We rent out four-legged inspection robots. Customers run them hard: the legs land badly, get pushed by hand and come back to our depot worn. We need one powered rotary joint for every leg position, with its motor and motor driver in one flat unit that fits between the leg's plates. The leg must yield when it is pushed, and our software judges force from motor current, so the joint must turn easily from its output side.

The robot sits down before its power is cut and finds its joint positions against stops at start-up. Leg shells keep off rain and coarse dust. A depot technician must be able to change the driver with hand tools, without opening the motor.

The leg plate is 3 mm thick, with a 75 mm opening and eight M3 screws evenly spaced on an 85 mm circle. They enter 3 mm, and the plate may lie on either face of the joint. The next link, 60 mm across at the joint, has a 37 mm recess, 1.5 mm deep, and six M4 screws on a 28 mm circle; its dowels can go where the joint asks. Our harness ends in an XT30 (2+2) plug for 48 V and CAN, and a three-pin 1.25 mm plug for set-up.

This is a middle-priced product: cost matters, but after torque for weight. The maker is a precision turning and milling shop that hobs and case-hardens gears but can neither grind tooth flanks nor nitride.

| Need | Target or limit |
|---|---|
| Torque | 9 N m continuous on the leg plate, air at 40 °C; 22 N m peak |
| Speed at 9 N m | 390 rpm (368 W) |
| Size | 110 mm across, 45 mm long |
| Mass | 600 g |
| Play at output | 0.25° |
| Torque to turn it unpowered | 0.7 N m |
| Static force on output face | 1,300 N across, 550 N along the axis |
| Volume | 1,500 a year |

## Design

## What the leg asks of the joint

Easy turning and force sensing by current both call for little gearing; 22 N m in 600 g calls for some. The hard load cases are 22 N m at the output and a bad landing, 1,300 N across the output face. The leg plate may be on the rear, so that force also has a lever through the whole unit.

## Ratio and layout

| Option | At the brief's limits | Result |
|---|---|---|
| No gears | 9 N m on a 93 mm air gap and 16 mm of iron needs 41 kPa of shear, continuously | too hot |
| Two stages, 36:1 | rotor at 14,040 rpm; a drag of 0.057 N m on it feels like 2 N m at the output | too stiff |
| 9:1, gears beside the motor | 11.4 mm longer; even with a shorter stack in a 110 mm drum, about 47.5 mm | too long |
| Inner rotor | 11.5 mm of stator outside the same 81 mm gap makes the drum about 107 mm | bigger for the same torque |
| **9:1, gears inside the stator, rotor outside** | 98 x 38.5 mm | chosen |

At 9:1 the rotor gives 1.0 N m at 3,510 rpm, and 2.44 N m at peak. On the 81 mm stator with its 9.8 mm stack that is 10 kPa of shear, and 24 kPa at peak.

From front to rear lie the output bearing, the gears with the motor around them, the rotor's web, the rear plate and the driver under its cover.

## Motor

There are 36 teeth and 42 poles, with a 0.4 mm air gap. Each tooth has 11 turns of 0.63 mm wire, connected in delta for 100 rpm a volt. At rated speed the back-EMF is 35 V, which leaves 13 V of the supply for the load.

The iron sees 3,510 / 60 x 21 = 1.2 kHz, so the laminations are only 0.2 mm thick. Rated torque should take about 10 A rms and peak 24 A; both are to be tested. The copper then loses 3 x 10² x 0.08 Ω = 24 W cold, and more when hot. That heat leaves through the hub and the leg plate.

## Gears without ground teeth

Sun, planets and ring have 12, 42 and 96 teeth at module 0.5: 1 + 96/12 = 9. At peak each mesh carries 2.44 / (3 x 0.003) = 272 N. With even sharing on a 7 mm face, the sun's flank bears about 1,370 MPa, and 870 MPa at rated torque. Sun and planets are therefore case-hardened.

The ring's flanks see only about 480 MPa. It can be cut from steel already tempered to 32 HRC, with no later heat to bend its thin wall.

Play is (0.024 mm in the teeth + 0.010 mm in the needles) / 13.5 mm = 0.14°.

The ring gear is shrunk into the aluminium hub by 0.08 mm. Aluminium outgrows steel by about 12 millionths a degree, so the grip is gone near 145 °C. Three 2 mm pins hold the ring as well: its 19.6 N m puts 246 N on each.

## One bearing for the link, two for the rotor

A crossed-roller bearing, 40 x 51 x 5 mm, carries the link alone. Its middle is 5.5 mm behind the output face, so 1,300 N there counts as 1,300 + 2 x 7,150 / 45.5 = 1,610 N. The static rating is 2,520 N. Adding 550 N along the axis makes it 1,860 N. With the leg plate on the rear, 1,300 N x 28 mm also puts 4 x 36,400 / (8 x 85) = 214 N on the worst M3 screw. Whether the eight keep the plate from slipping must still be worked out.

One ring nut clamps its outer ring against the housing's lip, through the ring gear. The planet cage clamps the inner ring.

The rotor has its own bearings, 19 mm apart: one in the rear plate and one in the output flange at the sun's nose. Each has one sliding ring, so the rotor goes in and out without force through the balls.

## The carrier in two halves

Each planet pin carries 22 / (3 x 0.0135) = 543 N. The pins are pressed into the flange and slide into seats 0.03 mm larger in the cage, so any cage fits any flange. The price is that a pin may work as a cantilever, held by the flange alone. At worst it bends at 543 x 3.9 / 6.28 = 337 MPa, which a hardened pin stands, but the planet tilts slightly. What this does to the 3.8 mm deep aluminium seat and to the load along the teeth must be calculated before release; reaming flange and cage as a pair would relieve both.

## Pieces

At 1,500 a year the aluminium parts are cut from bar. A casting would need a die and the same machined seats.

| Piece | Material | Process |
|---|---|---|
| Housing, rear plate, cover | aluminium 6061-T6 | turned, milled, anodised |
| Output flange | aluminium 7075-T6 | turned, reamed, anodised |
| Planet cage, ring nut, rotor web | aluminium 7075-T6 | turned, milled |
| Lamination (49) | electrical steel, 0.2 mm | stamped |
| Rotor ring | mild steel S235 | turned from tube, zinc plated |
| Sun shaft, planets | 16MnCr5 | turned, hobbed, case-hardened; journals and bores ground |
| Ring gear | 42CrMo4, tempered | turned, broached |
| Lead guide | PBT-GF30 V0 | injection moulded |
| Driver board | FR4 | etched, placed, reflowed |
| Thermal pad | silicone | die cut |

Bearings, needles, pins, magnets, screws, sockets and electronic parts are bought.

## Getting five leads past a spinning rotor

The winding's leads start in front of the rotor and the driver sits behind it. Three phase leads and two thermistor leads are bedded in epoxy at the front and run up a pocket in the drum wall. A moulded trough then keeps them off the rotor, about 0.7 mm clear of it at the nearest point. They end in five pins that stand through the rear plate, and the board plugs onto them. The row is unevenly spaced, so it fits one way. No lead moves in use.

On the board's underside an encoder chip reads a magnet in the rotor's end across 0.8 mm. The MOSFETs pass heat to the cover through the pad.

## Assembly and the depot

1. Press the output bearing into the housing, set the pins, and drop the ring gear into the warm hub.
2. Bond in the wound stator and bed its leads.
3. Fit the flange from the front; add planets, cage and ring nut from the rear.
4. Lower the rotor on an arbor, against the magnets' pull, turning it until the sun meshes.
5. Fit the guide, leads and rear plate, then the board and cover.

To change a driver, undo six cover screws and four board screws and pull the board off its pins. The new one needs an encoder calibration. Three M3 holes in the web let the rotor be jacked out for work on the gears.

## Check against the brief

| Target | Verdict |
|---|---|
| 9 N m continuous | to be tested on the leg plate at 40 °C; heat decides it |
| 22 N m peak | to be tested; sun flank at about 1,370 MPa with unground teeth |
| 390 rpm at 9 N m, 48 V | to be tested; 35 V of back-EMF leaves room |
| 110 x 45 mm | met: 98 x 38.5 mm |
| 600 g | met: about 0.5 kg |
| Play 0.25° | 0.14° from nominal sizes; to be tested |
| Unpowered turning 0.7 N m | about 0.5 N m estimated; to be tested |
| 1,300 N and 550 N | bearing met as static loads: 1,860 N together on a 2,520 N bearing, a factor of only 1.35; leg plate's screws not yet shown; landing shocks are to be tested |
| Leg plate, link and plugs | met: eight M3 holes on 85 mm on both faces, 71 mm cover in the 75 mm opening, 37 x 1.5 mm pilot, six M4 on 28 mm, both sockets; but with the plate on the rear the screw under the XT30 plug must be countersunk, which the buyer has yet to agree |
| Driver change | met: ten screws, motor closed |
| Cost | not costed; all pieces are to be priced at 1,500 a year |

I accept these weak spots:

- The encoder reads only the rotor, which turns nine times for one output turn, so the robot must home the joint.
- There is no brake; the leg goes limp without power.
- The socket window is open and relies on the leg's shell.
- Round the carrier, grease is held by 0.2 mm gaps rather than rubbing seals, which would add drag. A warm run must show that it stays in; otherwise seals are needed.

design.py (build123d, millimetres) builds the pieces and their assembly, and ends with product, the parts list, where each made piece names the folder of its shop programs. Its other words: bodies: what moves as one, the first standing still; joins: how the copies of a body hold; joints: a tree, each at 0 in the pose drawn; couples: gears, screws, belts and cables; cables: drawn only; order: each copy with the way it comes from, and how far; show: about six seconds of the product at work; stands: false if it is held, hung or bolted down; mounted: what a wall, door or bench holds; planet: wheels on a carrier; part_of: the larger machine; in_place: wound, tied or threaded where it sits; yearly: how many are made in a year; spec: the ratings, loads, sizes and flows of such a product; drives: what moves each axis; tools: tool points with their payload; tolerances: datums, sizes and fits that matter, by piece. Part 1 of 2:

FILE: design.py
"""Pancake robot joint actuator: 36-slot 42-pole outer-rotor motor, 9:1 planetary stage and driver in one housing."""
import math

from build123d import *


# Most coaxial pieces have their origin on the axis, in the output face; z runs to the rear.
# ---- Outside
DRUM_D, THICKNESS, COVER_H, DRUM_L = 98, 38.5, 10.5, 24
Z_REAR = THICKNESS - COVER_H
Z_FRONT = Z_REAR - DRUM_L
RIM_CHAMFER, LEAD_IN = 0.5, 0.3
MOUNT_PCD, MOUNTS = 85, 8                      # 8 x M3, blind, on both faces, for screws that enter 3 mm
MOUNT_ANGLES = [(k + 0.5) * 360 / MOUNTS for k in range(MOUNTS)]
PLATE_SCREW_PCD, PLATE_SCREW_SPREAD, PLATE_SCREW_L = 92, 3.9, 10
HEAD_D, HEAD_H, HEAD_SUNK, RECESS_D = 4.7, 1.5, 0.1, 4.8    # the M2.5 head of ISO 7046, sunk with its rim in a round recess
RECESS_DEPTH = HEAD_SUNK + HEAD_H - (RECESS_D - 2.5) / 2
PLATE_SCREW_ANGLES = [a + side * PLATE_SCREW_SPREAD for a in MOUNT_ANGLES for side in (-1, 1)]
SOCKET_ANGLE = -35                             # cover and board have their x axis this way
COVER_D, COVER_WALL, COVER_ROOF, COVER_CHAMFER = 71, 1.2, 1, 0.4
COVER_SCREW_PCD, COVER_SCREW_L = 63, 12
COVER_SCREW_ANGLES = [side * a for a in (40, 90, 150) for side in (1, -1)]
NOTCH_W, NOTCH_DEPTH, NOTCH_CORNER, WINDOW_W = 4.3, 3, 0.6, 24.4
COVER_FLAT = 33.4

# ---- Threads (pitch, tap drill), holes and fits
THREAD = {2: (0.4, 1.6), 2.5: (0.45, 2.05), 3: (0.5, 2.5), 4: (0.7, 3.3)}
CLEARANCE_HOLE = {2: 2.2, 2.5: 2.7, 3: 3.2}    # ISO 273, fine
DRILL_POINT, REAM_STOCK, REAM_SHORT = 140, 0.2, 0.6
PILOT_PLAY, BOND_PLAY, SEAT_PLAY = 0.06, 0.04, 0.02
SHANK_PRESS, KNURL_PRESS, SEAT_PRESS, OUTPUT_PRESS, PIN_PRESS = 0.02, 0.08, 0.01, 0.02, 0.02
RING_PRESS = 0.08                              # shrunk in; it stays tight to 145 C
STATOR_PLAY = 0.1                              # the ring gear swells the hub by 0.06

# ---- Bearings (bore, outside, width)
OUTPUT_BEARING, ROTOR_BEARING, NOSE_BEARING = (40, 51, 5), (15, 21, 4), (4, 13, 5)    # crossed rollers CRBT 405 A, 6702-ZZ, 624-2RS
# The crossed rollers alone carry the link. Both their rings are clamped; the inner one is bonded on a slip fit, which the warm flange takes up.
OUTPUT_SHAFT_D, OUTPUT_SEAT_D = OUTPUT_BEARING[0] - SEAT_PLAY, OUTPUT_BEARING[1] - OUTPUT_PRESS
# The rotor runs in two bearings, each with one ring fixed and one sliding (the nose bearing's inner, the rear one's outer), so no force passes the balls in fitting.
# The rear one's thin inner ring is bonded on a slip fit, and its C3 clearance takes up the warm journal. The nose bearing's seals shut the flange's middle hole.
ROTOR_SEAT_D, JOURNAL_D = ROTOR_BEARING[1] + SEAT_PLAY, ROTOR_BEARING[0] - SEAT_PLAY
NOSE_SEAT_D, NOSE_D = NOSE_BEARING[1] - SEAT_PRESS, NOSE_BEARING[0] - SEAT_PLAY
NEEDLES, NEEDLE_PLAY = (4, 7, 7), 0.01         # K 4x7x7; pins and planets' bores are graded to this play
WASHER_D, WASHER_T = 9, 0.3
SHIM_BORE, SHIM_T, END_PLAY = 18, 0.2, 0.1     # both shims are picked from 0.1 to 0.3: one leaves the rotor its end play, the other nips the output's inner ring by 0.02
Z_BOSS, Z_BEARING = 1.8, 3
Z_BEARING_END = Z_BEARING + OUTPUT_BEARING[2]
RING_LIFT, LIP_D, LIP_RELIEF, ROTOR_LIP_D = 0.2, 47.6, 0.3, 19
GREASE_GAP = 0.2                               # all round the collar, the cage and the rotor's hub

MODULE, PRESSURE_ANGLE, SHIFT = 0.5, 20, 0.5
TOOTH_THINNING, RING_THINNING = 0.012, 0.02    # shrinking the ring in takes 0.008 of its share
SUN_TEETH, PLANET_TEETH, PLANETS = 12, 42, 3
RING_TEETH = SUN_TEETH + 2 * PLANET_TEETH
RATIO = 1 + RING_TEETH / SUN_TEETH
ORBIT = MODULE * (SUN_TEETH + PLANET_TEETH) / 2
PLANET_ANGLES = [90 + k * 360 / PLANETS for k in range(PLANETS)]
POST_ANGLES = [a + 180 / PLANETS for a in PLANET_ANGLES]
SUN_TIP_D = MODULE * (SUN_TEETH + 2 + 2 * SHIFT)
PLANET_TIP_D = MODULE * (PLANET_TEETH + 2 - 2 * SHIFT)
RING_TIP_D = MODULE * (RING_TEETH - 1.6 - 2 * SHIFT)    # short teeth clear the planets' root fillets
PLANET_W, FLOAT = NEEDLES[2], 0.1
PLANET_HOLES, PLANET_HOLE_D, PLANET_HOLE_PCD = 8, 3.3, 13.2
RING_D, RING_NOSE_D, RING_RECESS_D = 53, 52.7, 49
Z_GEARS = Z_BEARING_END + 0.5
Z_TEETH = Z_GEARS + WASHER_T
Z_PLANET = Z_TEETH + FLOAT
Z_RING_END = Z_PLANET + PLANET_W + FLOAT
KEY_D, KEY_L, KEY_ANGLES, KEY_NOTCH_D = 2, 6, (0, 120, 240), 2.03
Z_KEY = Z_RING_END - 0.2 - KEY_L
NUT_D, NUT_PITCH, NUT_BORE, NUT_LAND, SHIELD_T = 54, 0.5, 50, 0.4, 0.8    # the retainer: M54 x 0.5
RELIEF_D, RELIEF_W, Z_RELIEF = 54.2, 1, 15.2
SPANNER_R, SPANNER_D, SPANNER_ANGLES = 24.3, 3, range(0, 360, 60)

# ---- Carrier
FLANGE_D, COLLAR_D, Z_COLLAR, NOSE_HOLE_D = 37, 43, 1.5, 10.5    # the next link's pilot; its shoulder stands 0.3 proud of the housing
OUTPUT_PCD, OUTPUT_HOLES, OUTPUT_THREAD_L, DOWEL_D = 28, 6, 6, 3    # 6 x M4 and three 3 mm dowels for the next link
PIN_D, PIN_L, Z_PIN, PIN_END_PLAY, PIN_VENT_D = NEEDLES[0], 14, 4.7, 0.1, 2.8
PIN_SEAT_D = PIN_D - PIN_PRESS                 # a stock undersize reamer
PIN_POSITION = 0.015                           # the zone of each pin's seat, in flange and cage alike
CAGE_SEAT_D = PIN_D + 2 * PIN_POSITION         # a stock oversize reamer; its play takes up both zones, so any cage fits any flange
Z_NOSE_BEARING = Z_GEARS - NOSE_BEARING[2] - 0.2
CAGE_D, Z_CAGE_END, CAGE_RECESS_D, CAGE_FLOOR = 43, 19.9, 19, 1.7
Z_CAGE = Z_RING_END + WASHER_T
POST_TIP, POST_TIP_W, POST_W, POST_CORNER = 12.8, 3.2, 10, 1
CAGE_SCREW_R, CAGE_SCREW_L, Z_CAGE_SCREW, CAGE_COUNTERBORE, CAGE_THREAD_L = 17, 12, 16, 5.8, 5.3

# ---- Stator: 100 rpm a volt and 0.16 ohm between leads; A a c C B b a A C c b B three times, in series and in delta
TURNS, WIRE_D = 11, 0.63
SLOTS, STATOR_D, STATOR_BORE, STATOR_FLAT = 36, 81, 58, 28.5
LAMINATIONS, LAMINATION_T = 49, 0.2            # thin strip: the iron runs at 1.2 kHz at rated speed
STACK = LAMINATIONS * LAMINATION_T
Z_STACK = 9.2
TOOTH_W, TOOTH_ROOT, TOOTH_NECK, SHOE_W, SHOE_UNDER, SLOT_CORNER = 2.3, 30.4, 39.4, 5.2, 39.7, 0.3
EPOXY_T, COIL_FROM, COIL_TO, COIL_BUILD = 0.2, 30.7, 39.2, 1.15
Z_COIL = Z_STACK - EPOXY_T - COIL_BUILD
LINKS_R, LINKS_W, LINKS_T = 32.5, 2.4, 0.8
BEAD_D, BEAD_L, BEAD_R, BEAD_ANGLE = 1.4, 3, 36, 138

# ---- Rotor: poles alternate, and the ring carries their flux at 1.8 T
POLES, AIR_GAP, MAGNET_T, MAGNET_L, MAGNET_ARC, ROTOR_D = 42, 0.4, 1.3, 10, 7, 86.8
YOKE_BORE = STATOR_D + 2 * (AIR_GAP + MAGNET_T)
Z_MAGNET = Z_STACK + (STACK - MAGNET_L) / 2
HUB_D, Z_HUB, DISC_D, Z_DISC = 12, Z_CAGE + 0.5, 28, Z_CAGE_END + 0.5
FITTING_R, FITTING_ANGLES = 11, (0, 120, 240)    # 3 x M3 for the fitting arbor and for jacking screws
Z_WEB, WEB_T, HUB_SHOULDER_D, SPIGOT_BORE, COMB_SLOT = 21.2, 1.3, 16.8, 82, 5.2
Z_BACK = Z_WEB + WEB_T
Z_REAR_BEARING = Z_BACK + 0.3
Z_SHIM = Z_REAR_BEARING + ROTOR_BEARING[2]
Z_RIM, RIM_EDGE = 21, 0.2
SPOKES, SPOKE_W, WINDOW_FROM, WINDOW_TO = 6, 6, 14.5, 38.5
SUN_SHOULDER_D, SHANK_D, SHANK_LEAD, Z_KNURL_END, Z_SUN_END = 5.2, 4.8, 0.5, 20, 24
ENCODER_MAGNET_D, ENCODER_MAGNET_T, Z_ENCODER_MAGNET, HUB_NOSE_D, Z_HUB_END = 6, 2.5, 25.9, 10, 28.2

# ---- Inside of housing, rear plate and cover
BOSS_D, DRUM_BORE, POCKET_D, SKIRT_BORE, SEAT_D, PAD_R = 56, 87.8, 95.5, 96, 59.8, 40
Z_FLOOR, Z_RIB, Z_PAD, Z_LOBE, Z_HUB_TOP, Z_JOINT = 5.4, 6.4, 8.6, 15.4, 19.3, 23
LOBE_W, POCKET_CORNER, PLATE_THREAD_L, MOUNT_THREAD_L = 11, 3.2, 5.8, 3.2
PLATE_RIM, SEAM, PLATE_FLOOR, PLATE_ROOM_D, PLATE_HUB_D, PLATE_BOSS_D = 2, 0.05, 1.2, 94, 24, 4.6
Z_PLATE_ROOM = Z_REAR - PLATE_FLOOR
COVER_BORE = COVER_D - 2 * COVER_WALL
COVER_BOSS_W, COVER_CORNER = 6.4, 2.2

# ---- Driver board, in the cover's axes
BOARD_T, BOARD_LIFT, BOARD_EDGE, BOARD_TAB_W, BOARD_PLAY = 1.6, 2.3, 34.7, 23.8, 0.5
Z_BOARD = Z_REAR + BOARD_LIFT
Z_PARTS = Z_BOARD + BOARD_T
BOARD_SCREW_R, BOARD_SCREW_ANGLES, BOARD_SCREW_L, STANDOFF_W = 30, (55, 135, -135, -55), 5, 5
POWER_AT, POWER_SIZE = (34.3, 4.6), (12.6, 14, 5.2)     # XT30 (2+2): middle of its mouth; depth, width, height
BULLETS, SIGNAL_Y, POWER_LEG_X, SIGNAL_LEGS = (-4, 1), 5.2, -14.4, (4.3, 6.3)
BULLET_D, SIGNAL_PIN_D, BULLET_HOLE, SIGNAL_HOLE, LEG_L = 1.7, 0.6, 2, 0.9, 2.4
UART_AT, UART_SIZE, UART_PITCH = (34.3, -7.2), (4.2, 7.6, 3.4), 1.25
FET_X, FET_PITCH, FET_SIZE = -16, 5.9, (6, 5, 1)
FET_YS = [(2.5 - k) * FET_PITCH for k in range(6)]
PAD_SIZE, PAD_SQUEEZE, PAD_CORNER = (7, 36, 2), 0.5, 1    # the squeeze outlasts 0.25 of scatter in board and parts
Z_PEDESTAL = Z_PARTS + FET_SIZE[2] + PAD_SIZE[2] - PAD_SQUEEZE
ENCODER_SIZE = (4.4, 5, 1.1)                   # TSSOP-14, 0.8 mm from its magnet
CAP_D, CAP_L, CAP_PITCH, CAP_WIRE, CAP_HOLE, CAP_PLAY = 8, 11.5, 3.5, 0.6, 0.9, 0.4    # the bulk capacitor lies in a bay of the board's edge
CAP_ANGLE, CAP_AT, CAP_LEG, Z_CAP = -113, (28.6, 3.5), 2.5, 32.7

# ---- Leads: bedded in front of the rotor, up a pocket of the drum, and over the guide to the five pins of its plug
PHASE_D, SENSOR_D, LEAD_BEND, LEAD_OUT_R, Z_LEAD_FRONT, Z_LEAD_REAR = 1.5, 0.6, 4.5, 46.4, 6.3, 25.5
BEND_R, Z_FRONT_BEND, Z_REAR_BEND = LEAD_OUT_R - LEAD_BEND, Z_LEAD_FRONT + LEAD_BEND, Z_LEAD_REAR - LEAD_BEND
BEDDING_FROM, BEDDING_BEND, BEDDING_ANGLE, BEDDING_ARC, Z_BEDDING = 39, 3.3, 124, 22, 14
GUIDE_ANGLE = 127.5                            # guide and plug have their x axis this way
GUIDE_W, GUIDE_R, GUIDE_BEND, GUIDE_T, CHEEK_T, GUIDE_CORNER, DRAFT = 19.2, 46.8, 2.5, 1.1, 1.4, 0.4, 1
SHUT_OFF = 3                                   # the draft of the guide's face toward the rotor, along which its mould shuts
PLUG_AT, PLUG_W, PLUG_L, PLUG_SHOULDER, PLUG_PLAY, Z_PLUG_END = (27.5, 6), 5, 18.5, 0.5, 0.2, 29
PHASE_YS, SENSOR_YS = (-0.9, 3.5, 12.8), (6.9, 9.4)    # the uneven row keys the plug
PHASE_PIN, SENSOR_PIN = (2, 2.8, 1.6), (0.8, 1.4, 1)    # pin; its foot and its socket; the slot for its lead
Z_FOOT = Z_REAR_BEND + GUIDE_BEND + GUIDE_T
Z_PIN_END, SOCKET_L, SOCKET_FLANGE, SOCKET_GRIP, SOCKET_PLAY = 34, 4, 0.4, 0.04, 0.1
GUIDE_SCREW_AT, GUIDE_SCREW_L, TAB_W, INSERT_D, INSERT_L = (21.5, PLUG_AT[1]), 4, 6.4, 3, 3

UP = (Align.CENTER, Align.CENTER, Align.MIN)
DOWN = (Align.CENTER, Align.CENTER, Align.MAX)


def polar(r, angle):
    return r * math.cos(math.radians(angle)), r * math.sin(math.radians(angle))


def ring_of(r, angles, z=0):
    return [(*polar(r, a), z) for a in angles]


def turned_by(point, angle):
    return polar(math.hypot(*point), math.degrees(math.atan2(point[1], point[0])) + angle)


def chamfered(corners):
    """The points of an outline whose corners are (r, z) or (r, z, chamfer)."""
    points = []
    for k, (r, z, *c) in enumerate(corners):
        for other in (corners[k - 1], corners[(k + 1) % len(corners)]) if c else ():
            share = c[0] / math.hypot(other[0] - r, other[1] - z)
            points.append((r + (other[0] - r) * share, z + (other[1] - z) * share))
        if not c:
            points.append((r, z))
    return points


def half_section(corners):
    with BuildSketch(Plane.XZ) as section:
        with BuildLine():
            Polyline(*chamfered(corners), close=True)
        make_face()
    return section.sketch


def point_length(d):
    return d / 2 / math.tan(math.radians(DRILL_POINT / 2))


def blind_hole(d, depth, drill, further, flat=False):
    """A tapped or reamed hole under z = 0, with the drilled end below it."""
    end, point = depth + further, 0 if flat else point_length(drill)
    with BuildPart() as hole:
        revolve(half_section([(0, 0), (d / 2, 0), (d / 2, -depth), (drill / 2, -depth), (drill / 2, -end), (0, -end - point)]), Axis.Z)
    return hole.part


def tap_run(size):
    return round(1.6 * THREAD[size][0], 1) + 0.1


def tapped_hole(size, depth, flat=False):
    return blind_hole(size, depth, THREAD[size][1], tap_run(size), flat)


def corners_between(sketch, r0, r1):
    return [v for v in sketch.vertices() if r0 < math.hypot(v.X, v.Y) < r1]


def flank(teeth, shift, thinning, r_from, r_to, count):
    """Points (radius, angle from the tooth's middle) up an involute flank."""
    alpha, pitch_r = math.radians(PRESSURE_ANGLE), MODULE * teeth / 2
    base_r = pitch_r * math.cos(alpha)
    half = (MODULE * (math.pi / 2 + 2 * shift * math.tan(alpha)) - thinning) / 2 / pitch_r + math.tan(alpha) - alpha
    first, last = (math.sqrt(max((r / base_r) ** 2 - 1, 0)) for r in (r_from, r_to))
    rolls = [first + (last - first) * k / (count - 1) for k in range(count)]
    return [(base_r * math.hypot(1, t), math.degrees(half - t + math.atan(t))) for t in rolls]


def toothed(teeth, side, root_r, start=0):
    """A wheel's outline from one flank; the first tooth stands at the angle start."""
    pitch, (foot_r, foot), (tip_r, tip) = 360 / teeth, side[0], side[-1]
    with BuildSketch() as wheel:
        with BuildLine():
            for a in (start + k * pitch for k in range(teeth)):
                for way in (-1, 1):
                    Spline(*[polar(r, a + way * t) for r, t in side])
                    if root_r < foot_r - 0.01:
                        Line(polar(root_r, a + way * foot), polar(foot_r, a + way * foot))
                Line(polar(tip_r, a - tip), polar(tip_r, a + tip))
                Line(polar(root_r, a + foot), polar(root_r, a + pitch - foot))
        make_face()
    return wheel.sketch


def spur(teeth, shift):
    root_r, tip_r = MODULE * (teeth / 2 + shift - 1.25), MODULE * (teeth / 2 + shift + 1)
    return toothed(teeth, flank(teeth, shift, TOOTH_THINNING, root_r, tip_r, 6), root_r)


def ring_gap_side(count):
    return flank(RING_TEETH, -SHIFT, -RING_THINNING, RING_TIP_D / 2, MODULE * (RING_TEETH / 2 - SHIFT + 1.25), count)


# ---------------------------------------------------------------- Housing, rear plate, cover
MOUTH_D = COLLAR_D + 2 * GREASE_GAP
HUB_SEATS = [
    (RING_D / 2, Z_RELIEF, RIM_EDGE), (RING_D / 2, Z_BEARING_END - RING_LIFT), (OUTPUT_SEAT_D / 2, Z_BEARING_END - RING_LIFT, LEAD_IN),
    (OUTPUT_SEAT_D / 2, Z_BEARING), (LIP_D / 2, Z_BEARING), (LIP_D / 2, Z_BEARING - LIP_RELIEF), (MOUTH_D / 2, Z_BEARING - LIP_RELIEF)]
HOUSING_SECTION = [
    (MOUTH_D / 2, Z_BOSS, LEAD_IN), (BOSS_D / 2, Z_BOSS, RIM_CHAMFER), (BOSS_D / 2, Z_FRONT), (DRUM_D / 2, Z_FRONT, RIM_CHAMFER),
    (DRUM_D / 2, Z_REAR - PLATE_RIM - SEAM), (SKIRT_BORE / 2, Z_REAR - PLATE_RIM - SEAM, LEAD_IN), (SKIRT_BORE / 2, Z_JOINT),
    (DRUM_BORE / 2, Z_JOINT), (DRUM_BORE / 2, Z_LOBE), (POCKET_D / 2, Z_LOBE), (POCKET_D / 2, Z_PAD), (PAD_R, Z_PAD),
    (PAD_R, Z_RIB), (SEAT_D / 2, Z_RIB), (SEAT_D / 2, Z_STACK),
    ((STATOR_BORE - STATOR_PLAY) / 2, Z_STACK), ((STATOR_BORE - STATOR_PLAY) / 2, Z_HUB_TOP, LEAD_IN), (NUT_D / 2, Z_HUB_TOP, RIM_EDGE),
    (NUT_D / 2, Z_RELIEF + RELIEF_W), (RELIEF_D / 2, Z_RELIEF + RELIEF_W), (RELIEF_D / 2, Z_RELIEF), *HUB_SEATS]
HUB_FLAT = STATOR_FLAT - STATOR_PLAY           # at -x, between two of the ring gear's pins


def sectors(r_from, r_to, count, start, bar):
    """The rooms between count radial bars, with a cutter's corners."""
    with BuildSketch() as rooms:
        Circle(r_to)
        Circle(r_from, mode=Mode.SUBTRACT)
        with PolarLocations(r_to / 2, count, start):
            Rectangle(r_to + 2, bar, mode=Mode.SUBTRACT)
        fillet([v for v in rooms.vertices() if abs(v.Y) > 0.01], POCKET_CORNER)
    return rooms.sketch


def drum_pockets():
    return sectors(SEAT_D / 2, POCKET_D / 2, MOUNTS, MOUNT_ANGLES[0], LOBE_W)


def make_housing():
    """Drum, front wall and hub: the stator sits on the hub, the ring gear and the output bearing in it."""
    with BuildPart() as housing:
        revolve(half_section(HOUSING_SECTION), Axis.Z)
        extrude(Pos(0, 0, Z_FLOOR) * drum_pockets(), Z_JOINT - Z_FLOOR, dir=(0, 0, 1), mode=Mode.SUBTRACT)
        with Locations((-HUB_FLAT - 1, 0, Z_STACK)):
            Box(2, 14, Z_HUB_TOP - Z_STACK, align=UP, mode=Mode.SUBTRACT)
        with Locations(*ring_of(PLATE_SCREW_PCD / 2, PLATE_SCREW_ANGLES, Z_JOINT)):
            add(tapped_hole(2.5, PLATE_THREAD_L), mode=Mode.SUBTRACT)
        with Locations(*ring_of(MOUNT_PCD / 2, MOUNT_ANGLES, Z_FRONT)):
            add(tapped_hole(3, MOUNT_THREAD_L, flat=True), rotation=(180, 0, 0), mode=Mode.SUBTRACT)
        with Locations(*ring_of(RING_D / 2, KEY_ANGLES, Z_KEY)):
            Cylinder(KEY_NOTCH_D / 2, Z_HUB_TOP, align=UP, mode=Mode.SUBTRACT)
    return housing.part


PLATE_SECTION = [
    (ROTOR_SEAT_D / 2, Z_JOINT, LEAD_IN), ((SKIRT_BORE - PILOT_PLAY) / 2, Z_JOINT, LEAD_IN), ((SKIRT_BORE - PILOT_PLAY) / 2, Z_REAR - PLATE_RIM),
    (DRUM_D / 2, Z_REAR - PLATE_RIM), (DRUM_D / 2, Z_REAR, RIM_CHAMFER), (ROTOR_LIP_D / 2, Z_REAR), (ROTOR_LIP_D / 2, Z_SHIM + SHIM_T), (ROTOR_SEAT_D / 2, Z_SHIM + SHIM_T)]
PILOT_D = COVER_BORE - 0.1
COVER_SCREWS = [polar(COVER_SCREW_PCD / 2, SOCKET_ANGLE + a) for a in COVER_SCREW_ANGLES]
BOARD_SCREWS = [polar(BOARD_SCREW_R, SOCKET_ANGLE + a) for a in BOARD_SCREW_ANGLES]
GUIDE_SCREW = turned_by(GUIDE_SCREW_AT, GUIDE_ANGLE)


def plate_room():
    """The rear plate's hollow side, round its lugs, hub and screw bosses."""
    with BuildSketch() as room:
        Circle(PLATE_ROOM_D / 2)
        with PolarLocations(PAD_R, MOUNTS, MOUNT_ANGLES[0]):
            Rectangle(10, LOBE_W, align=(Align.MIN, Align.CENTER), mode=Mode.SUBTRACT)
        fillet(corners_between(room, PAD_R, PAD_R + 1), 2)
        fillet([v for v in corners_between(room, PLATE_ROOM_D / 2 - 0.1, PLATE_ROOM_D) if abs(v.Y) > 0.01], POCKET_CORNER)
        Circle(PLATE_HUB_D / 2, mode=Mode.SUBTRACT)
        with Locations(*COVER_SCREWS):
            Circle(PLATE_BOSS_D / 2, mode=Mode.SUBTRACT)
    return room.sketch


def standoffs(within=PILOT_D):
    """They carry the board, and their outer ends centre the cover."""
    with BuildSketch() as pads:
        for a in BOARD_SCREW_ANGLES:
            with Locations(polar(BOARD_SCREW_R + STANDOFF_W, SOCKET_ANGLE + a)):
                SlotCenterToCenter(2 * STANDOFF_W, STANDOFF_W, rotation=SOCKET_ANGLE + a)
        Circle(within / 2, mode=Mode.INTERSECT)
    return pads.sketch


def plug_window():
    with BuildSketch() as window:
        with Locations(turned_by(PLUG_AT, GUIDE_ANGLE)):
            SlotOverall(PLUG_L + PLUG_PLAY, PLUG_W + PLUG_PLAY, rotation=GUIDE_ANGLE + 90)
    return window.sketch


def make_rear_plate():
    """Its mounting face keeps the concentric marks of the facing tool."""
    bore, cone = CLEARANCE_HOLE[2.5] / 2, (RECESS_D - CLEARANCE_HOLE[2.5]) / 2
    with BuildPart() as head_seat:
        revolve(half_section([(0, 0), (RECESS_D / 2, 0), (RECESS_D / 2, -RECESS_DEPTH), (bore, -RECESS_DEPTH - cone), (bore, Z_JOINT - Z_REAR), (0, Z_JOINT - Z_REAR)]), Axis.Z)
    with BuildPart() as plate:
        revolve(half_section(PLATE_SECTION), Axis.Z)
        extrude(Pos(0, 0, Z_JOINT) * plate_room(), Z_PLATE_ROOM - Z_JOINT, dir=(0, 0, 1), mode=Mode.SUBTRACT)
        extrude(Pos(0, 0, Z_REAR) * standoffs(), BOARD_LIFT, dir=(0, 0, 1))
        chamfer([e for e in plate.edges().group_by(Axis.Z)[-1].filter_by(GeomType.CIRCLE) if e.radius > STANDOFF_W], LEAD_IN)
        with Locations(*ring_of(PLATE_SCREW_PCD / 2, PLATE_SCREW_ANGLES, Z_REAR)):
            add(head_seat.part, mode=Mode.SUBTRACT)
        with Locations(*ring_of(MOUNT_PCD / 2, MOUNT_ANGLES, Z_REAR)):
            add(tapped_hole(3, MOUNT_THREAD_L), mode=Mode.SUBTRACT)
        with Locations(*COVER_SCREWS, *BOARD_SCREWS):
            Hole(2 / 2, THICKNESS)
        extrude(Pos(0, 0, Z_PLATE_ROOM) * plug_window(), PLATE_FLOOR, dir=(0, 0, 1), mode=Mode.SUBTRACT)
        with Locations(GUIDE_SCREW):
            Hole(CLEARANCE_HOLE[2] / 2, THICKNESS)
    return plate.part


def notches(width):
    with BuildSketch() as slots:
        for a in COVER_SCREW_ANGLES:
            with Locations(polar(COVER_SCREW_PCD / 2 + width, a)):
                SlotCenterToCenter(2 * width, width, rotation=a)
    return slots.sketch


def cover_room(play=0):
    """The room under the cover, less play all round."""
    r = COVER_BORE / 2 - play
    with BuildSketch() as room:
        Circle(r)
        add(notches(COVER_BOSS_W + 2 * play), mode=Mode.SUBTRACT)
        fillet([v for v in corners_between(room, r - 0.01, r + 0.01) if abs(v.Y) > 0.01], COVER_CORNER - play)
    return room.sketch


def cover_top():
    """The roof's outline, with the six notches and the flat over the sockets."""
    with BuildSketch() as top:
        Circle(COVER_D / 2)
        add(notches(NOTCH_W), mode=Mode.SUBTRACT)
        fillet([v for v in corners_between(top, COVER_D / 2 - 0.01, COVER_D) if abs(v.Y) > 0.01], NOTCH_CORNER)
        with Locations((COVER_FLAT, 0)):
            Rectangle(10, COVER_D, align=(Align.MIN, Align.CENTER), mode=Mode.SUBTRACT)
    return top.sketch


def pad_outline():
    with BuildSketch() as outline:
        RectangleRounded(*PAD_SIZE[:2], PAD_CORNER)
    return outline.sketch


def make_driver_cover():
    """Its top keeps the concentric marks of the facing tool."""
    inside = COVER_H - COVER_ROOF
    with BuildPart() as cover:
        extrude(Pos(0, 0, THICKNESS - NOTCH_DEPTH) * cover_top(), NOTCH_DEPTH, dir=(0, 0, 1))
        chamfer(cover.edges().group_by(Axis.Z)[-1], COVER_CHAMFER)
        with Locations((0, 0, Z_REAR)):
            Cylinder(COVER_D / 2, COVER_H - NOTCH_DEPTH, align=UP)
        with Locations((COVER_FLAT + 5, 0, Z_REAR)):
            Box(10, COVER_D, COVER_H, align=UP, mode=Mode.SUBTRACT)
        extrude(Pos(0, 0, Z_REAR) * cover_room(), inside, dir=(0, 0, 1), mode=Mode.SUBTRACT)
        with Locations((COVER_FLAT, 0, Z_REAR)):
            Box(10, WINDOW_W, inside, align=UP, mode=Mode.SUBTRACT)
        extrude(Pos(FET_X, 0, Z_PEDESTAL) * pad_outline(), Z_REAR + inside - Z_PEDESTAL, dir=(0, 0, 1))    # takes the MOSFETs' heat
        with Locations(*ring_of(COVER_SCREW_PCD / 2, COVER_SCREW_ANGLES)):
            Hole(CLEARANCE_HOLE[2] / 2, THICKNESS)
    return cover.part


# ---------------------------------------------------------------- Motor
def slot_corners():
    """The slot between the tooth on +x and the next one: (x, y, corner radius)."""
    side = [(TOOTH_ROOT, TOOTH_W / 2, SLOT_CORNER), (TOOTH_NECK, TOOTH_W / 2, SLOT_CORNER), (SHOE_UNDER, SHOE_W / 2, 0), (STATOR_D / 2 + 0.8, SHOE_W / 2, 0)]
    return side + [(*turned_by((x, -y), 360 / SLOTS), r) for x, y, r in reversed(side)]


def lamination_outline():
    with BuildSketch() as slot:
        with BuildLine():
            Polyline(*[c[:2] for c in slot_corners()], close=True)
        make_face()
        fillet(corners_between(slot, 0, TOOTH_NECK + 0.1), SLOT_CORNER)
    with BuildSketch() as bore:
        Circle(STATOR_BORE / 2)
        with Locations((-STATOR_FLAT - 1, 0)):
            Rectangle(2, STATOR_BORE, mode=Mode.SUBTRACT)
    with BuildSketch() as sheet:
        Circle(STATOR_D / 2)
        add(bore.sketch, mode=Mode.SUBTRACT)
        with PolarLocations(0, SLOTS):
            add(slot.sketch, mode=Mode.SUBTRACT)
    return sheet.sketch


def make_lamination():
    with BuildPart() as lamination:
        extrude(lamination_outline(), LAMINATION_T, dir=(0, 0, 1))
    return lamination.part


def make_slot_insulation():
    """Epoxy fused onto the stack wherever wire lies."""
    with BuildPart() as epoxy:
        with BuildSketch(Plane.XY.offset(-EPOXY_T)):
            Circle(COIL_FROM - 0.05)
            with PolarLocations(COIL_TO / 2, SLOTS):
                Rectangle(COIL_TO, TOOTH_W + 2 * EPOXY_T)
            Circle(SEAT_D / 2 + 0.1, mode=Mode.SUBTRACT)
        extrude(amount=STACK + 2 * EPOXY_T)
        extrude(lamination_outline(), STACK, dir=(0, 0, 1), mode=Mode.SUBTRACT)
    return epoxy.part


def make_coil():
    """The room that one coil's turns take"""
    w, h = TOOTH_W + 2 * EPOXY_T, STACK + 2 * EPOXY_T
    with BuildPart() as coil:
        with BuildSketch(Plane.YZ):
            RectangleRounded(w + 2 * COIL_BUILD, h + 2 * COIL_BUILD, COIL_BUILD + EPOXY_T)
            Rectangle(w, h, mode=Mode.SUBTRACT)
        extrude(amount=COIL_TO - COIL_FROM)
    return coil.part


def tube(bore, outside, length):
    with BuildPart() as ring:
        Cylinder(outside / 2, length, align=UP)
        Hole(bore / 2)
    return ring.part


def make_coil_links():
    """The laced wires from coil to coil, soldered to the coils' ends at the three corners of the delta."""
    return tube(2 * LINKS_R - LINKS_W, 2 * LINKS_R + LINKS_W, LINKS_T)


def make_thermistor():
    with BuildPart() as bead:
        Box(BEAD_L, 2 * BEAD_D, BEAD_D, align=DOWN)
        fillet(bead.edges().filter_by(Axis.X), 0.5)
    return bead.part


def lead_angle(y):
    """Where the lead of the plug's pin at y passes the rotor."""
    return GUIDE_ANGLE + math.degrees(math.asin(y / LEAD_OUT_R))


def make_bedding():
    """Epoxy, cast against a dummy rotor, shuts the five leads in round their front bend."""
    with BuildPart() as bedding:
        with BuildSketch(Plane.XZ.rotated((0, 0, BEDDING_ANGLE))) as section:
            with BuildLine():
                Polyline((BEDDING_FROM, Z_FLOOR), (POCKET_D / 2, Z_FLOOR), (POCKET_D / 2, Z_BEDDING), (BEND_R + BEDDING_BEND, Z_BEDDING),
                         (BEND_R + BEDDING_BEND, Z_FRONT_BEND - BEDDING_BEND), (BEDDING_FROM, Z_FRONT_BEND - BEDDING_BEND), close=True)
            make_face()
            fillet(section.vertices().sort_by_distance((BEND_R + BEDDING_BEND, Z_FRONT_BEND - BEDDING_BEND))[0], BEDDING_BEND)
        revolve(axis=Axis.Z, revolution_arc=BEDDING_ARC)
        for d, ys in ((PHASE_D, PHASE_YS), (SENSOR_D, SENSOR_YS)):
            for y in ys:
                with BuildLine(Plane.XZ.rotated((0, 0, lead_angle(y)))) as way:
                    FilletPolyline((LINKS_R, Z_LEAD_FRONT), (LEAD_OUT_R, Z_LEAD_FRONT), (LEAD_OUT_R, Z_LEAD_REAR), radius=LEAD_BEND)
                with BuildSketch(Plane(way.line @ 0, z_dir=way.line % 0)):
                    Circle(d / 2 + 0.05)
                sweep(path=way.line, mode=Mode.SUBTRACT)
    return bedding.part


def rotor_room(bend, draft):
    """All that lies inside a bend of this radius over the rotor's rear corner, with draft toward the front."""
    out, up = polar(bend, draft)
    r, z = BEND_R + out, Z_REAR_BEND + up
    with BuildPart() as room:
        with BuildSketch(Plane.XZ.rotated((0, 0, -90))):
            with BuildLine():
                Polyline((BEND_R, Z_REAR_BEND + bend), (0, Z_REAR_BEND + bend), (0, Z_BEDDING),
                         (r + (z - Z_BEDDING) * math.tan(math.radians(draft)), Z_BEDDING), (r, z))
                CenterArc((BEND_R, Z_REAR_BEND), bend, draft, 90 - draft)
            make_face()
        revolve(axis=Axis.Z, revolution_arc=180)
    return room.part


def make_lead_guide():
    """A trough between leads and rotor, lidded by the rear plate; its inner end holds the pins and stands through the plate as the motor's plug."""
    (x, y), half = PLUG_AT, PLUG_W / 2 + PLUG_SHOULDER
    with BuildPart() as trough:
        with BuildSketch(Plane.XY.offset(Z_BEDDING)):
            with Locations((x + half, y)):
                Rectangle(GUIDE_R, GUIDE_W - 2 * CHEEK_T, align=(Align.MIN, Align.CENTER))
        extrude(amount=Z_PLATE_ROOM - Z_BEDDING, taper=-DRAFT / 2)
        add(rotor_room(GUIDE_BEND + GUIDE_T, DRAFT), mode=Mode.SUBTRACT)
        fillet([e for e in trough.edges() if e.center().X < GUIDE_R and Z_BEDDING + 0.1 < e.center().Z < Z_PLATE_ROOM - 0.1
                and (abs(e.center().Y - y) > GUIDE_W / 2 - CHEEK_T - 0.1 or e.center().X < x + half + 0.1)], GUIDE_CORNER)
    with BuildPart() as guide:
        with BuildSketch(Plane.XY.offset(Z_BEDDING)):
            with Locations((x - half, y)):
                Rectangle(GUIDE_R, GUIDE_W, align=(Align.MIN, Align.CENTER))
            Circle(GUIDE_R, mode=Mode.INTERSECT)
        extrude(amount=Z_PLATE_ROOM - Z_BEDDING, taper=DRAFT / 2)
        with BuildSketch(Plane.XY.offset(Z_BEDDING)):
            SlotCenterPoint(PLUG_AT, GUIDE_SCREW_AT, TAB_W)
        extrude(amount=Z_PLATE_ROOM - Z_BEDDING, taper=DRAFT / 2)
        fillet([e for e in guide.edges() if abs(e.center().X - x + half) < 0.2 and e.bounding_box().size.Z > GUIDE_T], 3 * GUIDE_CORNER)
        add(rotor_room(GUIDE_BEND, SHUT_OFF), mode=Mode.SUBTRACT)
        add(trough.part, mode=Mode.SUBTRACT)
        with BuildSketch(Plane.XY.offset(Z_PLATE_ROOM)):
            with Locations(PLUG_AT):
                SlotOverall(PLUG_L, PLUG_W, rotation=90)
        extrude(amount=Z_PLUG_END - Z_PLATE_ROOM)
        chamfer(guide.edges().group_by(Axis.Z)[-1], LEAD_IN)
        for (_, foot, slot), ys in ((PHASE_PIN, PHASE_YS), (SENSOR_PIN, SENSOR_YS)):
            with BuildSketch(Plane.XY.offset(Z_FOOT)):
                with Locations(*[(x, y) for y in ys]):
                    Rectangle(PLUG_W, slot, align=(Align.MIN, Align.CENTER))
            extrude(amount=Z_PLUG_END - Z_FOOT, taper=-DRAFT / 2, mode=Mode.SUBTRACT)
            with Locations(*[(x, y, Z_FOOT) for y in ys]):
                Cylinder(foot / 2, Z_PLUG_END - Z_FOOT, align=UP, mode=Mode.SUBTRACT)
        with Locations(GUIDE_SCREW_AT):
            Hole(INSERT_D / 2, THICKNESS)
    return guide.part


def make_plug_pin(d, foot, _):
    """Its lead is soldered into the barbed foot."""
    shoulder, tip = Z_PLUG_END - Z_FOOT, Z_PIN_END - Z_FOOT
    with BuildPart() as pin:
        revolve(half_section([(0, 0), (foot / 2, 0, RIM_EDGE), (foot / 2, shoulder), (d / 2, shoulder), (d / 2, tip, d / 4), (0, tip)]), Axis.Z)
    return pin.part


YOKE_SECTION = [(YOKE_BORE / 2, Z_MAGNET), (ROTOR_D / 2, Z_MAGNET), (ROTOR_D / 2, Z_RIM), (YOKE_BORE / 2, Z_RIM, RIM_EDGE)]


def make_rotor_ring():
    """The magnets lie flush with its front end."""
    with BuildPart() as yoke:
        revolve(half_section(YOKE_SECTION), Axis.Z)
    return yoke.part


def make_magnet():
    outer = (YOKE_BORE - BOND_PLAY) / 2
    with BuildPart() as magnet:
        revolve(half_section([(YOKE_BORE / 2 - MAGNET_T, 0), (outer, 0), (outer, MAGNET_L), (YOKE_BORE / 2 - MAGNET_T, MAGNET_L)]), Axis.Z, MAGNET_ARC)
    return magnet.part


MAGNET_POCKET_D = ENCODER_MAGNET_D + 0.05
SPIGOT_D = YOKE_BORE - BOND_PLAY
WEB_BACK = [
    (HUB_NOSE_D / 2, Z_HUB_END, LEAD_IN), (HUB_NOSE_D / 2, Z_SHIM), (JOURNAL_D / 2, Z_SHIM, LEAD_IN), (JOURNAL_D / 2, Z_REAR_BEARING),
    (HUB_SHOULDER_D / 2, Z_REAR_BEARING), (HUB_SHOULDER_D / 2, Z_BACK), (ROTOR_D / 2, Z_BACK, RIM_CHAMFER)]
WEB_SECTION = [
    *WEB_BACK, (ROTOR_D / 2, Z_RIM), (SPIGOT_D / 2, Z_RIM), (SPIGOT_D / 2, Z_HUB, RIM_EDGE), (SPIGOT_BORE / 2, Z_HUB), (SPIGOT_BORE / 2, Z_WEB),
    (DISC_D / 2, Z_WEB), (DISC_D / 2, Z_DISC), (HUB_D / 2, Z_DISC), (HUB_D / 2, Z_HUB, LEAD_IN), (SHANK_D / 2, Z_HUB, LEAD_IN),
    (SHANK_D / 2, Z_ENCODER_MAGNET), (MAGNET_POCKET_D / 2, Z_ENCODER_MAGNET), (MAGNET_POCKET_D / 2, Z_HUB_END, LEAD_IN)]


def web_windows():
    return sectors(WINDOW_FROM, WINDOW_TO, SPOKES, 0, SPOKE_W)


def make_rotor_web():
    """The spigot in the rotor ring ends in a comb: each magnet lies between two fingers and stops on the slot's floor."""
    with BuildPart() as web:
        revolve(half_section(WEB_SECTION), Axis.Z)
        extrude(Pos(0, 0, Z_WEB) * web_windows(), WEB_T, dir=(0, 0, 1), mode=Mode.SUBTRACT)
        with BuildSketch(Plane.XY.offset(Z_HUB)):
            with PolarLocations(SPIGOT_BORE / 2, POLES, MAGNET_ARC / 2):
                Rectangle(3 * MAGNET_T, COMB_SLOT)
        extrude(amount=Z_MAGNET + MAGNET_L - Z_HUB, mode=Mode.SUBTRACT)
        with Locations(*ring_of(FITTING_R, FITTING_ANGLES)):
            Hole(3 / 2, THICKNESS)
    return web.part


# ---------------------------------------------------------------- Gear stage
Z_SUN_SHOULDER, PILOT_SHANK_D, KNURL_D = Z_NOSE_BEARING + NOSE_BEARING[2] + END_PLAY, SHANK_D + SHANK_PRESS, SHANK_D + KNURL_PRESS
SUN_SECTION = [
    (0, Z_NOSE_BEARING), (NOSE_D / 2, Z_NOSE_BEARING, LEAD_IN), (NOSE_D / 2, Z_SUN_SHOULDER), (SUN_SHOULDER_D / 2, Z_SUN_SHOULDER),
    (SUN_SHOULDER_D / 2, Z_TEETH), (SUN_TIP_D / 2, Z_TEETH, LEAD_IN), (SUN_TIP_D / 2, Z_HUB), (KNURL_D / 2, Z_HUB), (KNURL_D / 2, Z_KNURL_END),
    (PILOT_SHANK_D / 2, Z_KNURL_END), (PILOT_SHANK_D / 2, Z_SUN_END, SHANK_LEAD), (0, Z_SUN_END)]


def make_sun_shaft():
    """Its ground shank centres it in the web, at any angle, before the straight knurl behind the teeth cuts in and takes the torque.

    The teeth of sun and planets stay as hobbed and hardened, where grinding them is usual
    """
    with BuildPart() as sun:
        revolve(half_section(SUN_SECTION), Axis.Z)
        with BuildSketch(Plane.XY.offset(Z_TEETH)):
            Circle(SUN_TIP_D)
            add(spur(SUN_TEETH, SHIFT), mode=Mode.SUBTRACT)
        extrude(amount=Z_HUB - Z_TEETH, mode=Mode.SUBTRACT)
    return sun.part


def make_planet():
    """Its ground bore is the needles' outer raceway."""
    with BuildPart() as planet:
        extrude(spur(PLANET_TEETH, -SHIFT), PLANET_W, dir=(0, 0, 1))
        Hole(NEEDLES[1] / 2)
        chamfer(planet.edges().filter_by(GeomType.CIRCLE), LEAD_IN)
        with PolarLocations(PLANET_HOLE_PCD / 2, PLANET_HOLES):
            Hole(PLANET_HOLE_D / 2)
    return planet.part


RING_OUTSIDE = [(RING_NOSE_D / 2, Z_BEARING_END), (RING_NOSE_D / 2, Z_TEETH), ((RING_D + RING_PRESS) / 2, Z_TEETH + 0.5), ((RING_D + RING_PRESS) / 2, Z_RING_END)]
RING_INSIDE = [(RING_RECESS_D / 2, Z_BEARING_END), (RING_RECESS_D / 2, Z_TEETH), (RING_TIP_D / 2 - 0.1, Z_TEETH), (RING_TIP_D / 2 - 0.1, Z_RING_END)]


def make_ring_gear():
    """Its nose bears on the output bearing's outer ring, and its notches find the three pins before the hub grips it.

    Broached in quenched and tempered steel, so that the thin ring stays round; nitriding is usual
    """
    with BuildPart() as ring:
        revolve(half_section(RING_OUTSIDE + RING_INSIDE[::-1]), Axis.Z)
        gaps = toothed(RING_TEETH, ring_gap_side(4), RING_TIP_D / 2, 180 / RING_TEETH)
        extrude(Pos(0, 0, Z_TEETH) * gaps, Z_RING_END - Z_TEETH, dir=(0, 0, 1), mode=Mode.SUBTRACT)
        with Locations(*ring_of(RING_D / 2, KEY_ANGLES)):
            Hole(KEY_NOTCH_D / 2, THICKNESS)
    return ring.part


SHIELD_BORE, Z_SHIELD = CAGE_D + 2 * GREASE_GAP, Z_RING_END + NUT_LAND
RETAINER_SECTION = [
    (NUT_D / 2, Z_RING_END, LEAD_IN), (NUT_D / 2, Z_HUB_TOP), (NUT_BORE / 2, Z_HUB_TOP), (NUT_BORE / 2, Z_SHIELD + SHIELD_T),
    (SHIELD_BORE / 2, Z_SHIELD + SHIELD_T), (SHIELD_BORE / 2, Z_SHIELD), (RING_RECESS_D / 2, Z_SHIELD), (RING_RECESS_D / 2, Z_RING_END)]


def make_bearing_retainer():
    """A ring nut: it clamps ring gear and output bearing against the housing's lip, and its shield shuts the grease in round the cage."""
    with BuildPart() as retainer:
        revolve(half_section(RETAINER_SECTION), Axis.Z)
        with Locations(*ring_of(SPANNER_R, SPANNER_ANGLES, Z_SHIELD + SHIELD_T)):
            Cylinder(SPANNER_D / 2, Z_HUB_TOP - Z_SHIELD, align=UP, mode=Mode.SUBTRACT)
    return retainer.part


FLANGE_SECTION = [
    (NOSE_HOLE_D / 2, 0, LEAD_IN), (FLANGE_D / 2, 0, LEAD_IN), (FLANGE_D / 2, Z_COLLAR), (COLLAR_D / 2, Z_COLLAR, LEAD_IN), (COLLAR_D / 2, Z_BEARING - SHIM_T),
    (OUTPUT_SHAFT_D / 2, Z_BEARING - SHIM_T), (OUTPUT_SHAFT_D / 2, Z_GEARS, LEAD_IN), (NOSE_SEAT_D / 2, Z_GEARS, LEAD_IN),
    (NOSE_SEAT_D / 2, Z_NOSE_BEARING), (NOSE_HOLE_D / 2, Z_NOSE_BEARING)]
OUTPUT_ANGLES = [k * 360 / OUTPUT_HOLES for k in range(OUTPUT_HOLES)]


def make_output_flange():
    """The carrier's front half; each dowel hole opens into the seat of a planet pin."""
    with BuildPart() as flange:
        revolve(half_section(FLANGE_SECTION), Axis.Z)
        with Locations(*ring_of(OUTPUT_PCD / 2, OUTPUT_ANGLES)):
            add(tapped_hole(4, OUTPUT_THREAD_L), rotation=(180, 0, 0), mode=Mode.SUBTRACT)
        with Locations(*ring_of(ORBIT, PLANET_ANGLES, Z_GEARS)):
            add(blind_hole(PIN_SEAT_D, Z_GEARS - Z_PIN, PIN_D - REAM_STOCK, REAM_SHORT), mode=Mode.SUBTRACT)
            Hole(DOWEL_D / 2)
        with Locations(*ring_of(CAGE_SCREW_R, POST_ANGLES, Z_GEARS)):
            add(tapped_hole(3, CAGE_THREAD_L), mode=Mode.SUBTRACT)
    return flange.part


CAGE_PILOT_D, CAGE_BORE = OUTPUT_BEARING[0] + PILOT_PLAY, HUB_D + 2 * GREASE_GAP
CAGE_SECTION = [
    (CAGE_BORE / 2, Z_GEARS), (CAGE_PILOT_D / 2, Z_GEARS), (CAGE_PILOT_D / 2, Z_BEARING_END), (CAGE_D / 2, Z_BEARING_END), (CAGE_D / 2, Z_CAGE_END, RIM_CHAMFER),
    (CAGE_RECESS_D / 2, Z_CAGE_END), (CAGE_RECESS_D / 2, Z_CAGE + CAGE_FLOOR), (CAGE_BORE / 2, Z_CAGE + CAGE_FLOOR, LEAD_IN)]


def posts():
    side = [(POST_TIP, POST_TIP_W / 2), (CAGE_SCREW_R, POST_W / 2), (CAGE_D / 2 + 1, POST_W / 2)]
    with BuildSketch() as post:
        with BuildLine():
            Polyline(*[(x, -y) for x, y in side], *reversed(side), close=True)
        make_face()
        fillet(corners_between(post, 0, CAGE_D / 2), POST_CORNER)
    with BuildSketch() as three:
        with PolarLocations(0, PLANETS, POST_ANGLES[0]):
            add(post.sketch)
    return three.sketch


def make_planet_cage():
    """The carrier's rear half: the planet pins locate it, and its feet clamp the output bearing's inner ring on the flange."""
    with BuildPart() as cage:
        revolve(half_section(CAGE_SECTION), Axis.Z)
        with BuildSketch(Plane.XY.offset(Z_BEARING_END)):
            Circle(CAGE_D)
            add(posts(), mode=Mode.SUBTRACT)
        extrude(amount=Z_CAGE - Z_BEARING_END, mode=Mode.SUBTRACT)
        with Locations(*ring_of(ORBIT, PLANET_ANGLES, Z_CAGE)):
            add(blind_hole(CAGE_SEAT_D, Z_PIN + PIN_L + PIN_END_PLAY - Z_CAGE, PIN_D - REAM_STOCK, REAM_SHORT), rotation=(180, 0, 0), mode=Mode.SUBTRACT)
            Hole(PIN_VENT_D / 2)
        with Locations(*ring_of(CAGE_SCREW_R, POST_ANGLES, Z_CAGE_END)):
            CounterBoreHole(CLEARANCE_HOLE[3] / 2, CAGE_COUNTERBORE / 2, Z_CAGE_END - Z_CAGE_SCREW)
    return cage.part

# ---------------------------------------------------------------- Driver
PHASE_PADS = [turned_by((PLUG_AT[0], y), GUIDE_ANGLE - SOCKET_ANGLE) for y in PHASE_YS]
SENSOR_PADS = [turned_by((PLUG_AT[0], y), GUIDE_ANGLE - SOCKET_ANGLE) for y in SENSOR_YS]
PHASE_HOLE, SENSOR_HOLE = PHASE_PIN[1] + SOCKET_PLAY, SENSOR_PIN[1] + SOCKET_PLAY
CAP_PADS = [turned_by((CAP_AT[0] + side * CAP_PITCH / 2, CAP_AT[1] + CAP_LEG), CAP_ANGLE) for side in (-1, 1)]
BULLET_PADS = [(POWER_AT[0] + POWER_LEG_X, POWER_AT[1] + y) for y in BULLETS]
SIGNAL_PADS = [(POWER_AT[0] + POWER_LEG_X, POWER_AT[1] + y) for y in SIGNAL_LEGS]
BOARD_HOLES = [polar(BOARD_SCREW_R, a) for a in BOARD_SCREW_ANGLES]


def board_outline():
    with BuildSketch() as outline:
        add(cover_room(BOARD_PLAY))
        Rectangle(BOARD_EDGE, BOARD_TAB_W, align=(Align.MIN, Align.CENTER))
        fillet([v for v in outline.vertices() if abs(abs(v.Y) - BOARD_TAB_W / 2) < 0.01 and v.X > 0], 0.5)
        with Locations(Rot(0, 0, CAP_ANGLE) * Pos(CAP_AT[0] - CAP_D / 2 - CAP_PLAY, CAP_AT[1] + CAP_PLAY)):
            Rectangle(2 * CAP_D, CAP_L + 2 * CAP_PLAY, align=(Align.MIN, Align.MAX), mode=Mode.SUBTRACT)
        fillet(outline.vertices().sort_by_distance(turned_by((CAP_AT[0], CAP_AT[1] - CAP_L / 2), CAP_ANGLE))[:4], 1)
    return outline.sketch


def make_driver_board():
    with BuildPart() as board:
        extrude(board_outline(), BOARD_T, dir=(0, 0, 1))
        for d, places in ((CLEARANCE_HOLE[2], BOARD_HOLES), (PHASE_HOLE, PHASE_PADS), (SENSOR_HOLE, SENSOR_PADS),
                          (BULLET_HOLE, BULLET_PADS), (SIGNAL_HOLE, SIGNAL_PADS), (CAP_HOLE, CAP_PADS)):
            with Locations(*places):
                Hole(d / 2)
    return board.part


def make_thermal_pad():
    with BuildPart() as pad:
        extrude(pad_outline(), PAD_SIZE[2], dir=(0, 0, 1))
    return pad.part


def make_power_socket():
    """XT30 (2+2) body: the keyed mouth for two bullets at 5 mm, and a second mouth for the CAN pins."""
    depth, width, height = POWER_SIZE
    with BuildPart() as socket:
        Box(depth, width, height, align=(Align.MAX, Align.CENTER, Align.MIN))
        with BuildSketch(Plane.YZ) as mouths:
            with Locations((sum(BULLETS) / 2, height / 2)):
                Rectangle(9.2, 4)
            chamfer(mouths.vertices().group_by(Axis.X)[-1], 1.1)
            with Locations((SIGNAL_Y, height / 2)):
                Rectangle(2.4, 4)
        extrude(amount=-7, mode=Mode.SUBTRACT)
        add(make_power_contacts(), mode=Mode.SUBTRACT)
    return socket.part


def make_power_contacts():
    """Two bullets and two CAN pins, each with its leg through the board."""
    middle = POWER_SIZE[2] / 2
    pins = [(y, middle, y, BULLET_D) for y in BULLETS] + [(SIGNAL_Y, middle + z, y, SIGNAL_PIN_D) for y, z in zip(SIGNAL_LEGS, (-1, 1))]
    with BuildPart() as contacts:
        for y, z, leg_y, d in pins:
            with BuildSketch(Plane.YZ.offset(POWER_LEG_X)):
                with Locations((y, z)):
                    Circle(d / 2)
            extrude(amount=-POWER_LEG_X - 0.8)
            with Locations((POWER_LEG_X, (y + leg_y) / 2, z)):
                Box(d + 0.1, d + 0.1 + abs(y - leg_y), d + 0.1)
            with Locations((POWER_LEG_X, leg_y, -LEG_L)):
                Cylinder(d / 2, LEG_L + z, align=UP)
    return contacts.part


def make_uart_socket():
    """Three pins at 1.25 mm: ground, receive, transmit."""
    depth, width, height = UART_SIZE
    with BuildPart() as socket:
        Box(depth, width, height, align=(Align.MAX, Align.CENTER, Align.MIN))
        with BuildSketch(Plane.YZ):
            with Locations((0, 1.9)):
                Rectangle(4.6, 2.2)
            with Locations((-width / 2, 0), (width / 2, 0)):
                Rectangle(2, 2)
        extrude(amount=-3, mode=Mode.SUBTRACT)
        with Locations(*[(-2, k * UART_PITCH, 1.9) for k in (-1, 0, 1)]):
            Box(2.4, 0.3, 0.6)
        with Locations(*[(-depth - 0.5, k * UART_PITCH, 0) for k in (-1, 0, 1)]):
            Box(1.2, 0.3, 0.3, align=UP)
    return socket.part


def make_pin_socket(pin, d, _):
    """It stands through the board, flange below; the bore is that of its spring fingers."""
    bore, flange = (pin - SOCKET_GRIP) / 2, d / 2 + 0.25
    with BuildPart() as socket:
        revolve(half_section([(bore, -SOCKET_FLANGE, LEAD_IN), (flange, -SOCKET_FLANGE), (flange, 0), (d / 2, 0), (d / 2, SOCKET_L), (bore, SOCKET_L)]), Axis.Z)
    return socket.part


def make_bulk_capacitor():
    """It lies along -y, with its two legs bent down through the board."""
    with BuildPart() as capacitor:
        Cylinder(CAP_D / 2, CAP_L, rotation=(90, 0, 0), align=UP)
        fillet(capacitor.edges().filter_by(GeomType.CIRCLE), 0.5)
        for x in (-CAP_PITCH / 2, CAP_PITCH / 2):
            with BuildLine(Plane.YZ.offset(x)) as leg:
                FilletPolyline((0, 0), (CAP_LEG, 0), (CAP_LEG, Z_PARTS - LEG_L - Z_CAP), radius=CAP_WIRE)
            with BuildSketch(Plane(leg.line @ 0, z_dir=leg.line % 0)):
                Circle(CAP_WIRE / 2)
            sweep(path=leg.line)
    return capacitor.part


def make_mosfet():
    with BuildPart() as fet:
        Box(*FET_SIZE, align=UP)
    return fet.part


def make_encoder_chip():
    with BuildPart() as chip:
        Box(*ENCODER_SIZE, align=DOWN)
        with GridLocations(ENCODER_SIZE[0] + 1, 0.65, 2, 7):
            Box(1, 0.25, 0.2, align=DOWN)
    return chip.part


# ---------------------------------------------------------------- Standard parts
def make_inner_ring(bore, outside, width):
    return tube(bore, bore + 0.32 * (outside - bore), width)


def make_outer_ring(bore, outside, width):
    """With the balls or rollers and the two shields."""
    inner, race = (bore + 0.32 * (outside - bore) + 0.1) / 2, (outside - 0.32 * (outside - bore)) / 2
    with BuildPart() as ring:
        revolve(half_section([(inner, 0.3), (race, 0.3), (race, 0), (outside / 2, 0), (outside / 2, width), (race, width), (race, width - 0.3), (inner, width - 0.3)]), Axis.Z)
    return ring.part


def make_pin(d, length, end):
    with BuildPart() as pin:
        Cylinder(d / 2, length, align=UP)
        chamfer(pin.edges().filter_by(GeomType.CIRCLE), end)
    return pin.part


def make_insert():
    with BuildPart() as insert:
        Cylinder(INSERT_D / 2, INSERT_L, align=DOWN)
        Hole(2 / 2)
    return insert.part


def make_cap_screw(d, length, head_d, key):
    with BuildPart() as screw:
        revolve(half_section([(0, -length), (d / 2, -length, 0.12 * d), (d / 2, 0), (head_d / 2, 0), (head_d / 2, d, 0.08 * d), (0, d)]), Axis.Z)
        with BuildSketch(Plane.XY.offset(d)):
            RegularPolygon(key / 2, 6, major_radius=False, rotation=30)
        extrude(amount=-0.55 * d, mode=Mode.SUBTRACT)
    return screw.part


def make_pan_screw(d, length):
    with BuildPart() as screw:
        revolve(half_section([(0, -length), (d / 2, -length, 0.12 * d), (d / 2, 0), (d, 0), (d, 0.8 * d, 0.4 * d), (0, 0.8 * d)]), Axis.Z)
        with BuildSketch(Plane.XY.offset(0.8 * d)):
            Rectangle(d, 0.2 * d)
            Rectangle(0.2 * d, d)
        extrude(amount=-0.5 * d, mode=Mode.SUBTRACT)
    return screw.part


def make_plate_screw():
    d = 2.5
    with BuildPart() as screw:
        revolve(half_section([(0, -PLATE_SCREW_L), (d / 2, -PLATE_SCREW_L, 0.25), (d / 2, -HEAD_H), (HEAD_D / 2, (HEAD_D - d) / 2 - HEAD_H), (HEAD_D / 2, 0), (0, 0)]), Axis.Z)
        with BuildSketch():
            RegularPolygon(1.5 / 2, 6, major_radius=False, rotation=30)
        extrude(amount=-1.1, mode=Mode.SUBTRACT)
    return screw.part


AXIS = Pos(0, Z_REAR, DRUM_D / 2) * Rot(90, 0, 0)
DRIVER, GUIDE = AXIS * Rot(0, 0, SOCKET_ANGLE), AXIS * Rot(0, 0, GUIDE_ANGLE)


def at(z, r=0, angle=0):
    return AXIS * Rot(0, 0, angle) * Pos(r, 0, z)


def spot(z, r=0, angle=0):
    return [round(v, 3) for v in at(z, r, angle).position]


def lead(d, y, start_r, foot, finish):
    """A lead from the winding to the foot of the plug's pin at y; its heading counts from the radius toward the rear."""
    def point(r, z, heading, angle):
        ahead = spot(polar(1, heading)[1], polar(1, heading)[0], angle)
        return ["housing", spot(z, r, angle), [round(b - a, 3) for a, b in zip(spot(0), ahead)]]
    way = [point(start_r, Z_LEAD_FRONT, 0, lead_angle(y))]
    for z, headings in ((Z_FRONT_BEND, (0, 45, 90)), (Z_REAR_BEND, (90, 135, 180))):
        way += [point(BEND_R + polar(LEAD_BEND, h - 90)[0], z + polar(LEAD_BEND, h - 90)[1], h, lead_angle(y)) for h in headings]
    for x in (PLUG_AT[0] + PLUG_W, PLUG_AT[0] + foot / 2):
        way.append(["housing", [round(v, 3) for v in (GUIDE * Pos(x, y, Z_LEAD_REAR)).position], point(0, 0, 180, GUIDE_ANGLE)[2]])
    return {"d": d, "finish": finish, "through": way}


if __name__ == "__main__":
    lamination, coil, magnet, planet = make_lamination(), make_coil(), make_magnet(), make_planet()
    key, pin = make_pin(KEY_D, KEY_L, 0.2), make_pin(PIN_D, PIN_L, 0.4)
    needles, washer = tube(NEEDLES[0] + NEEDLE_PLAY, NEEDLES[1], NEEDLES[2]), tube(PIN_D + 0.1, WASHER_D, WASHER_T)
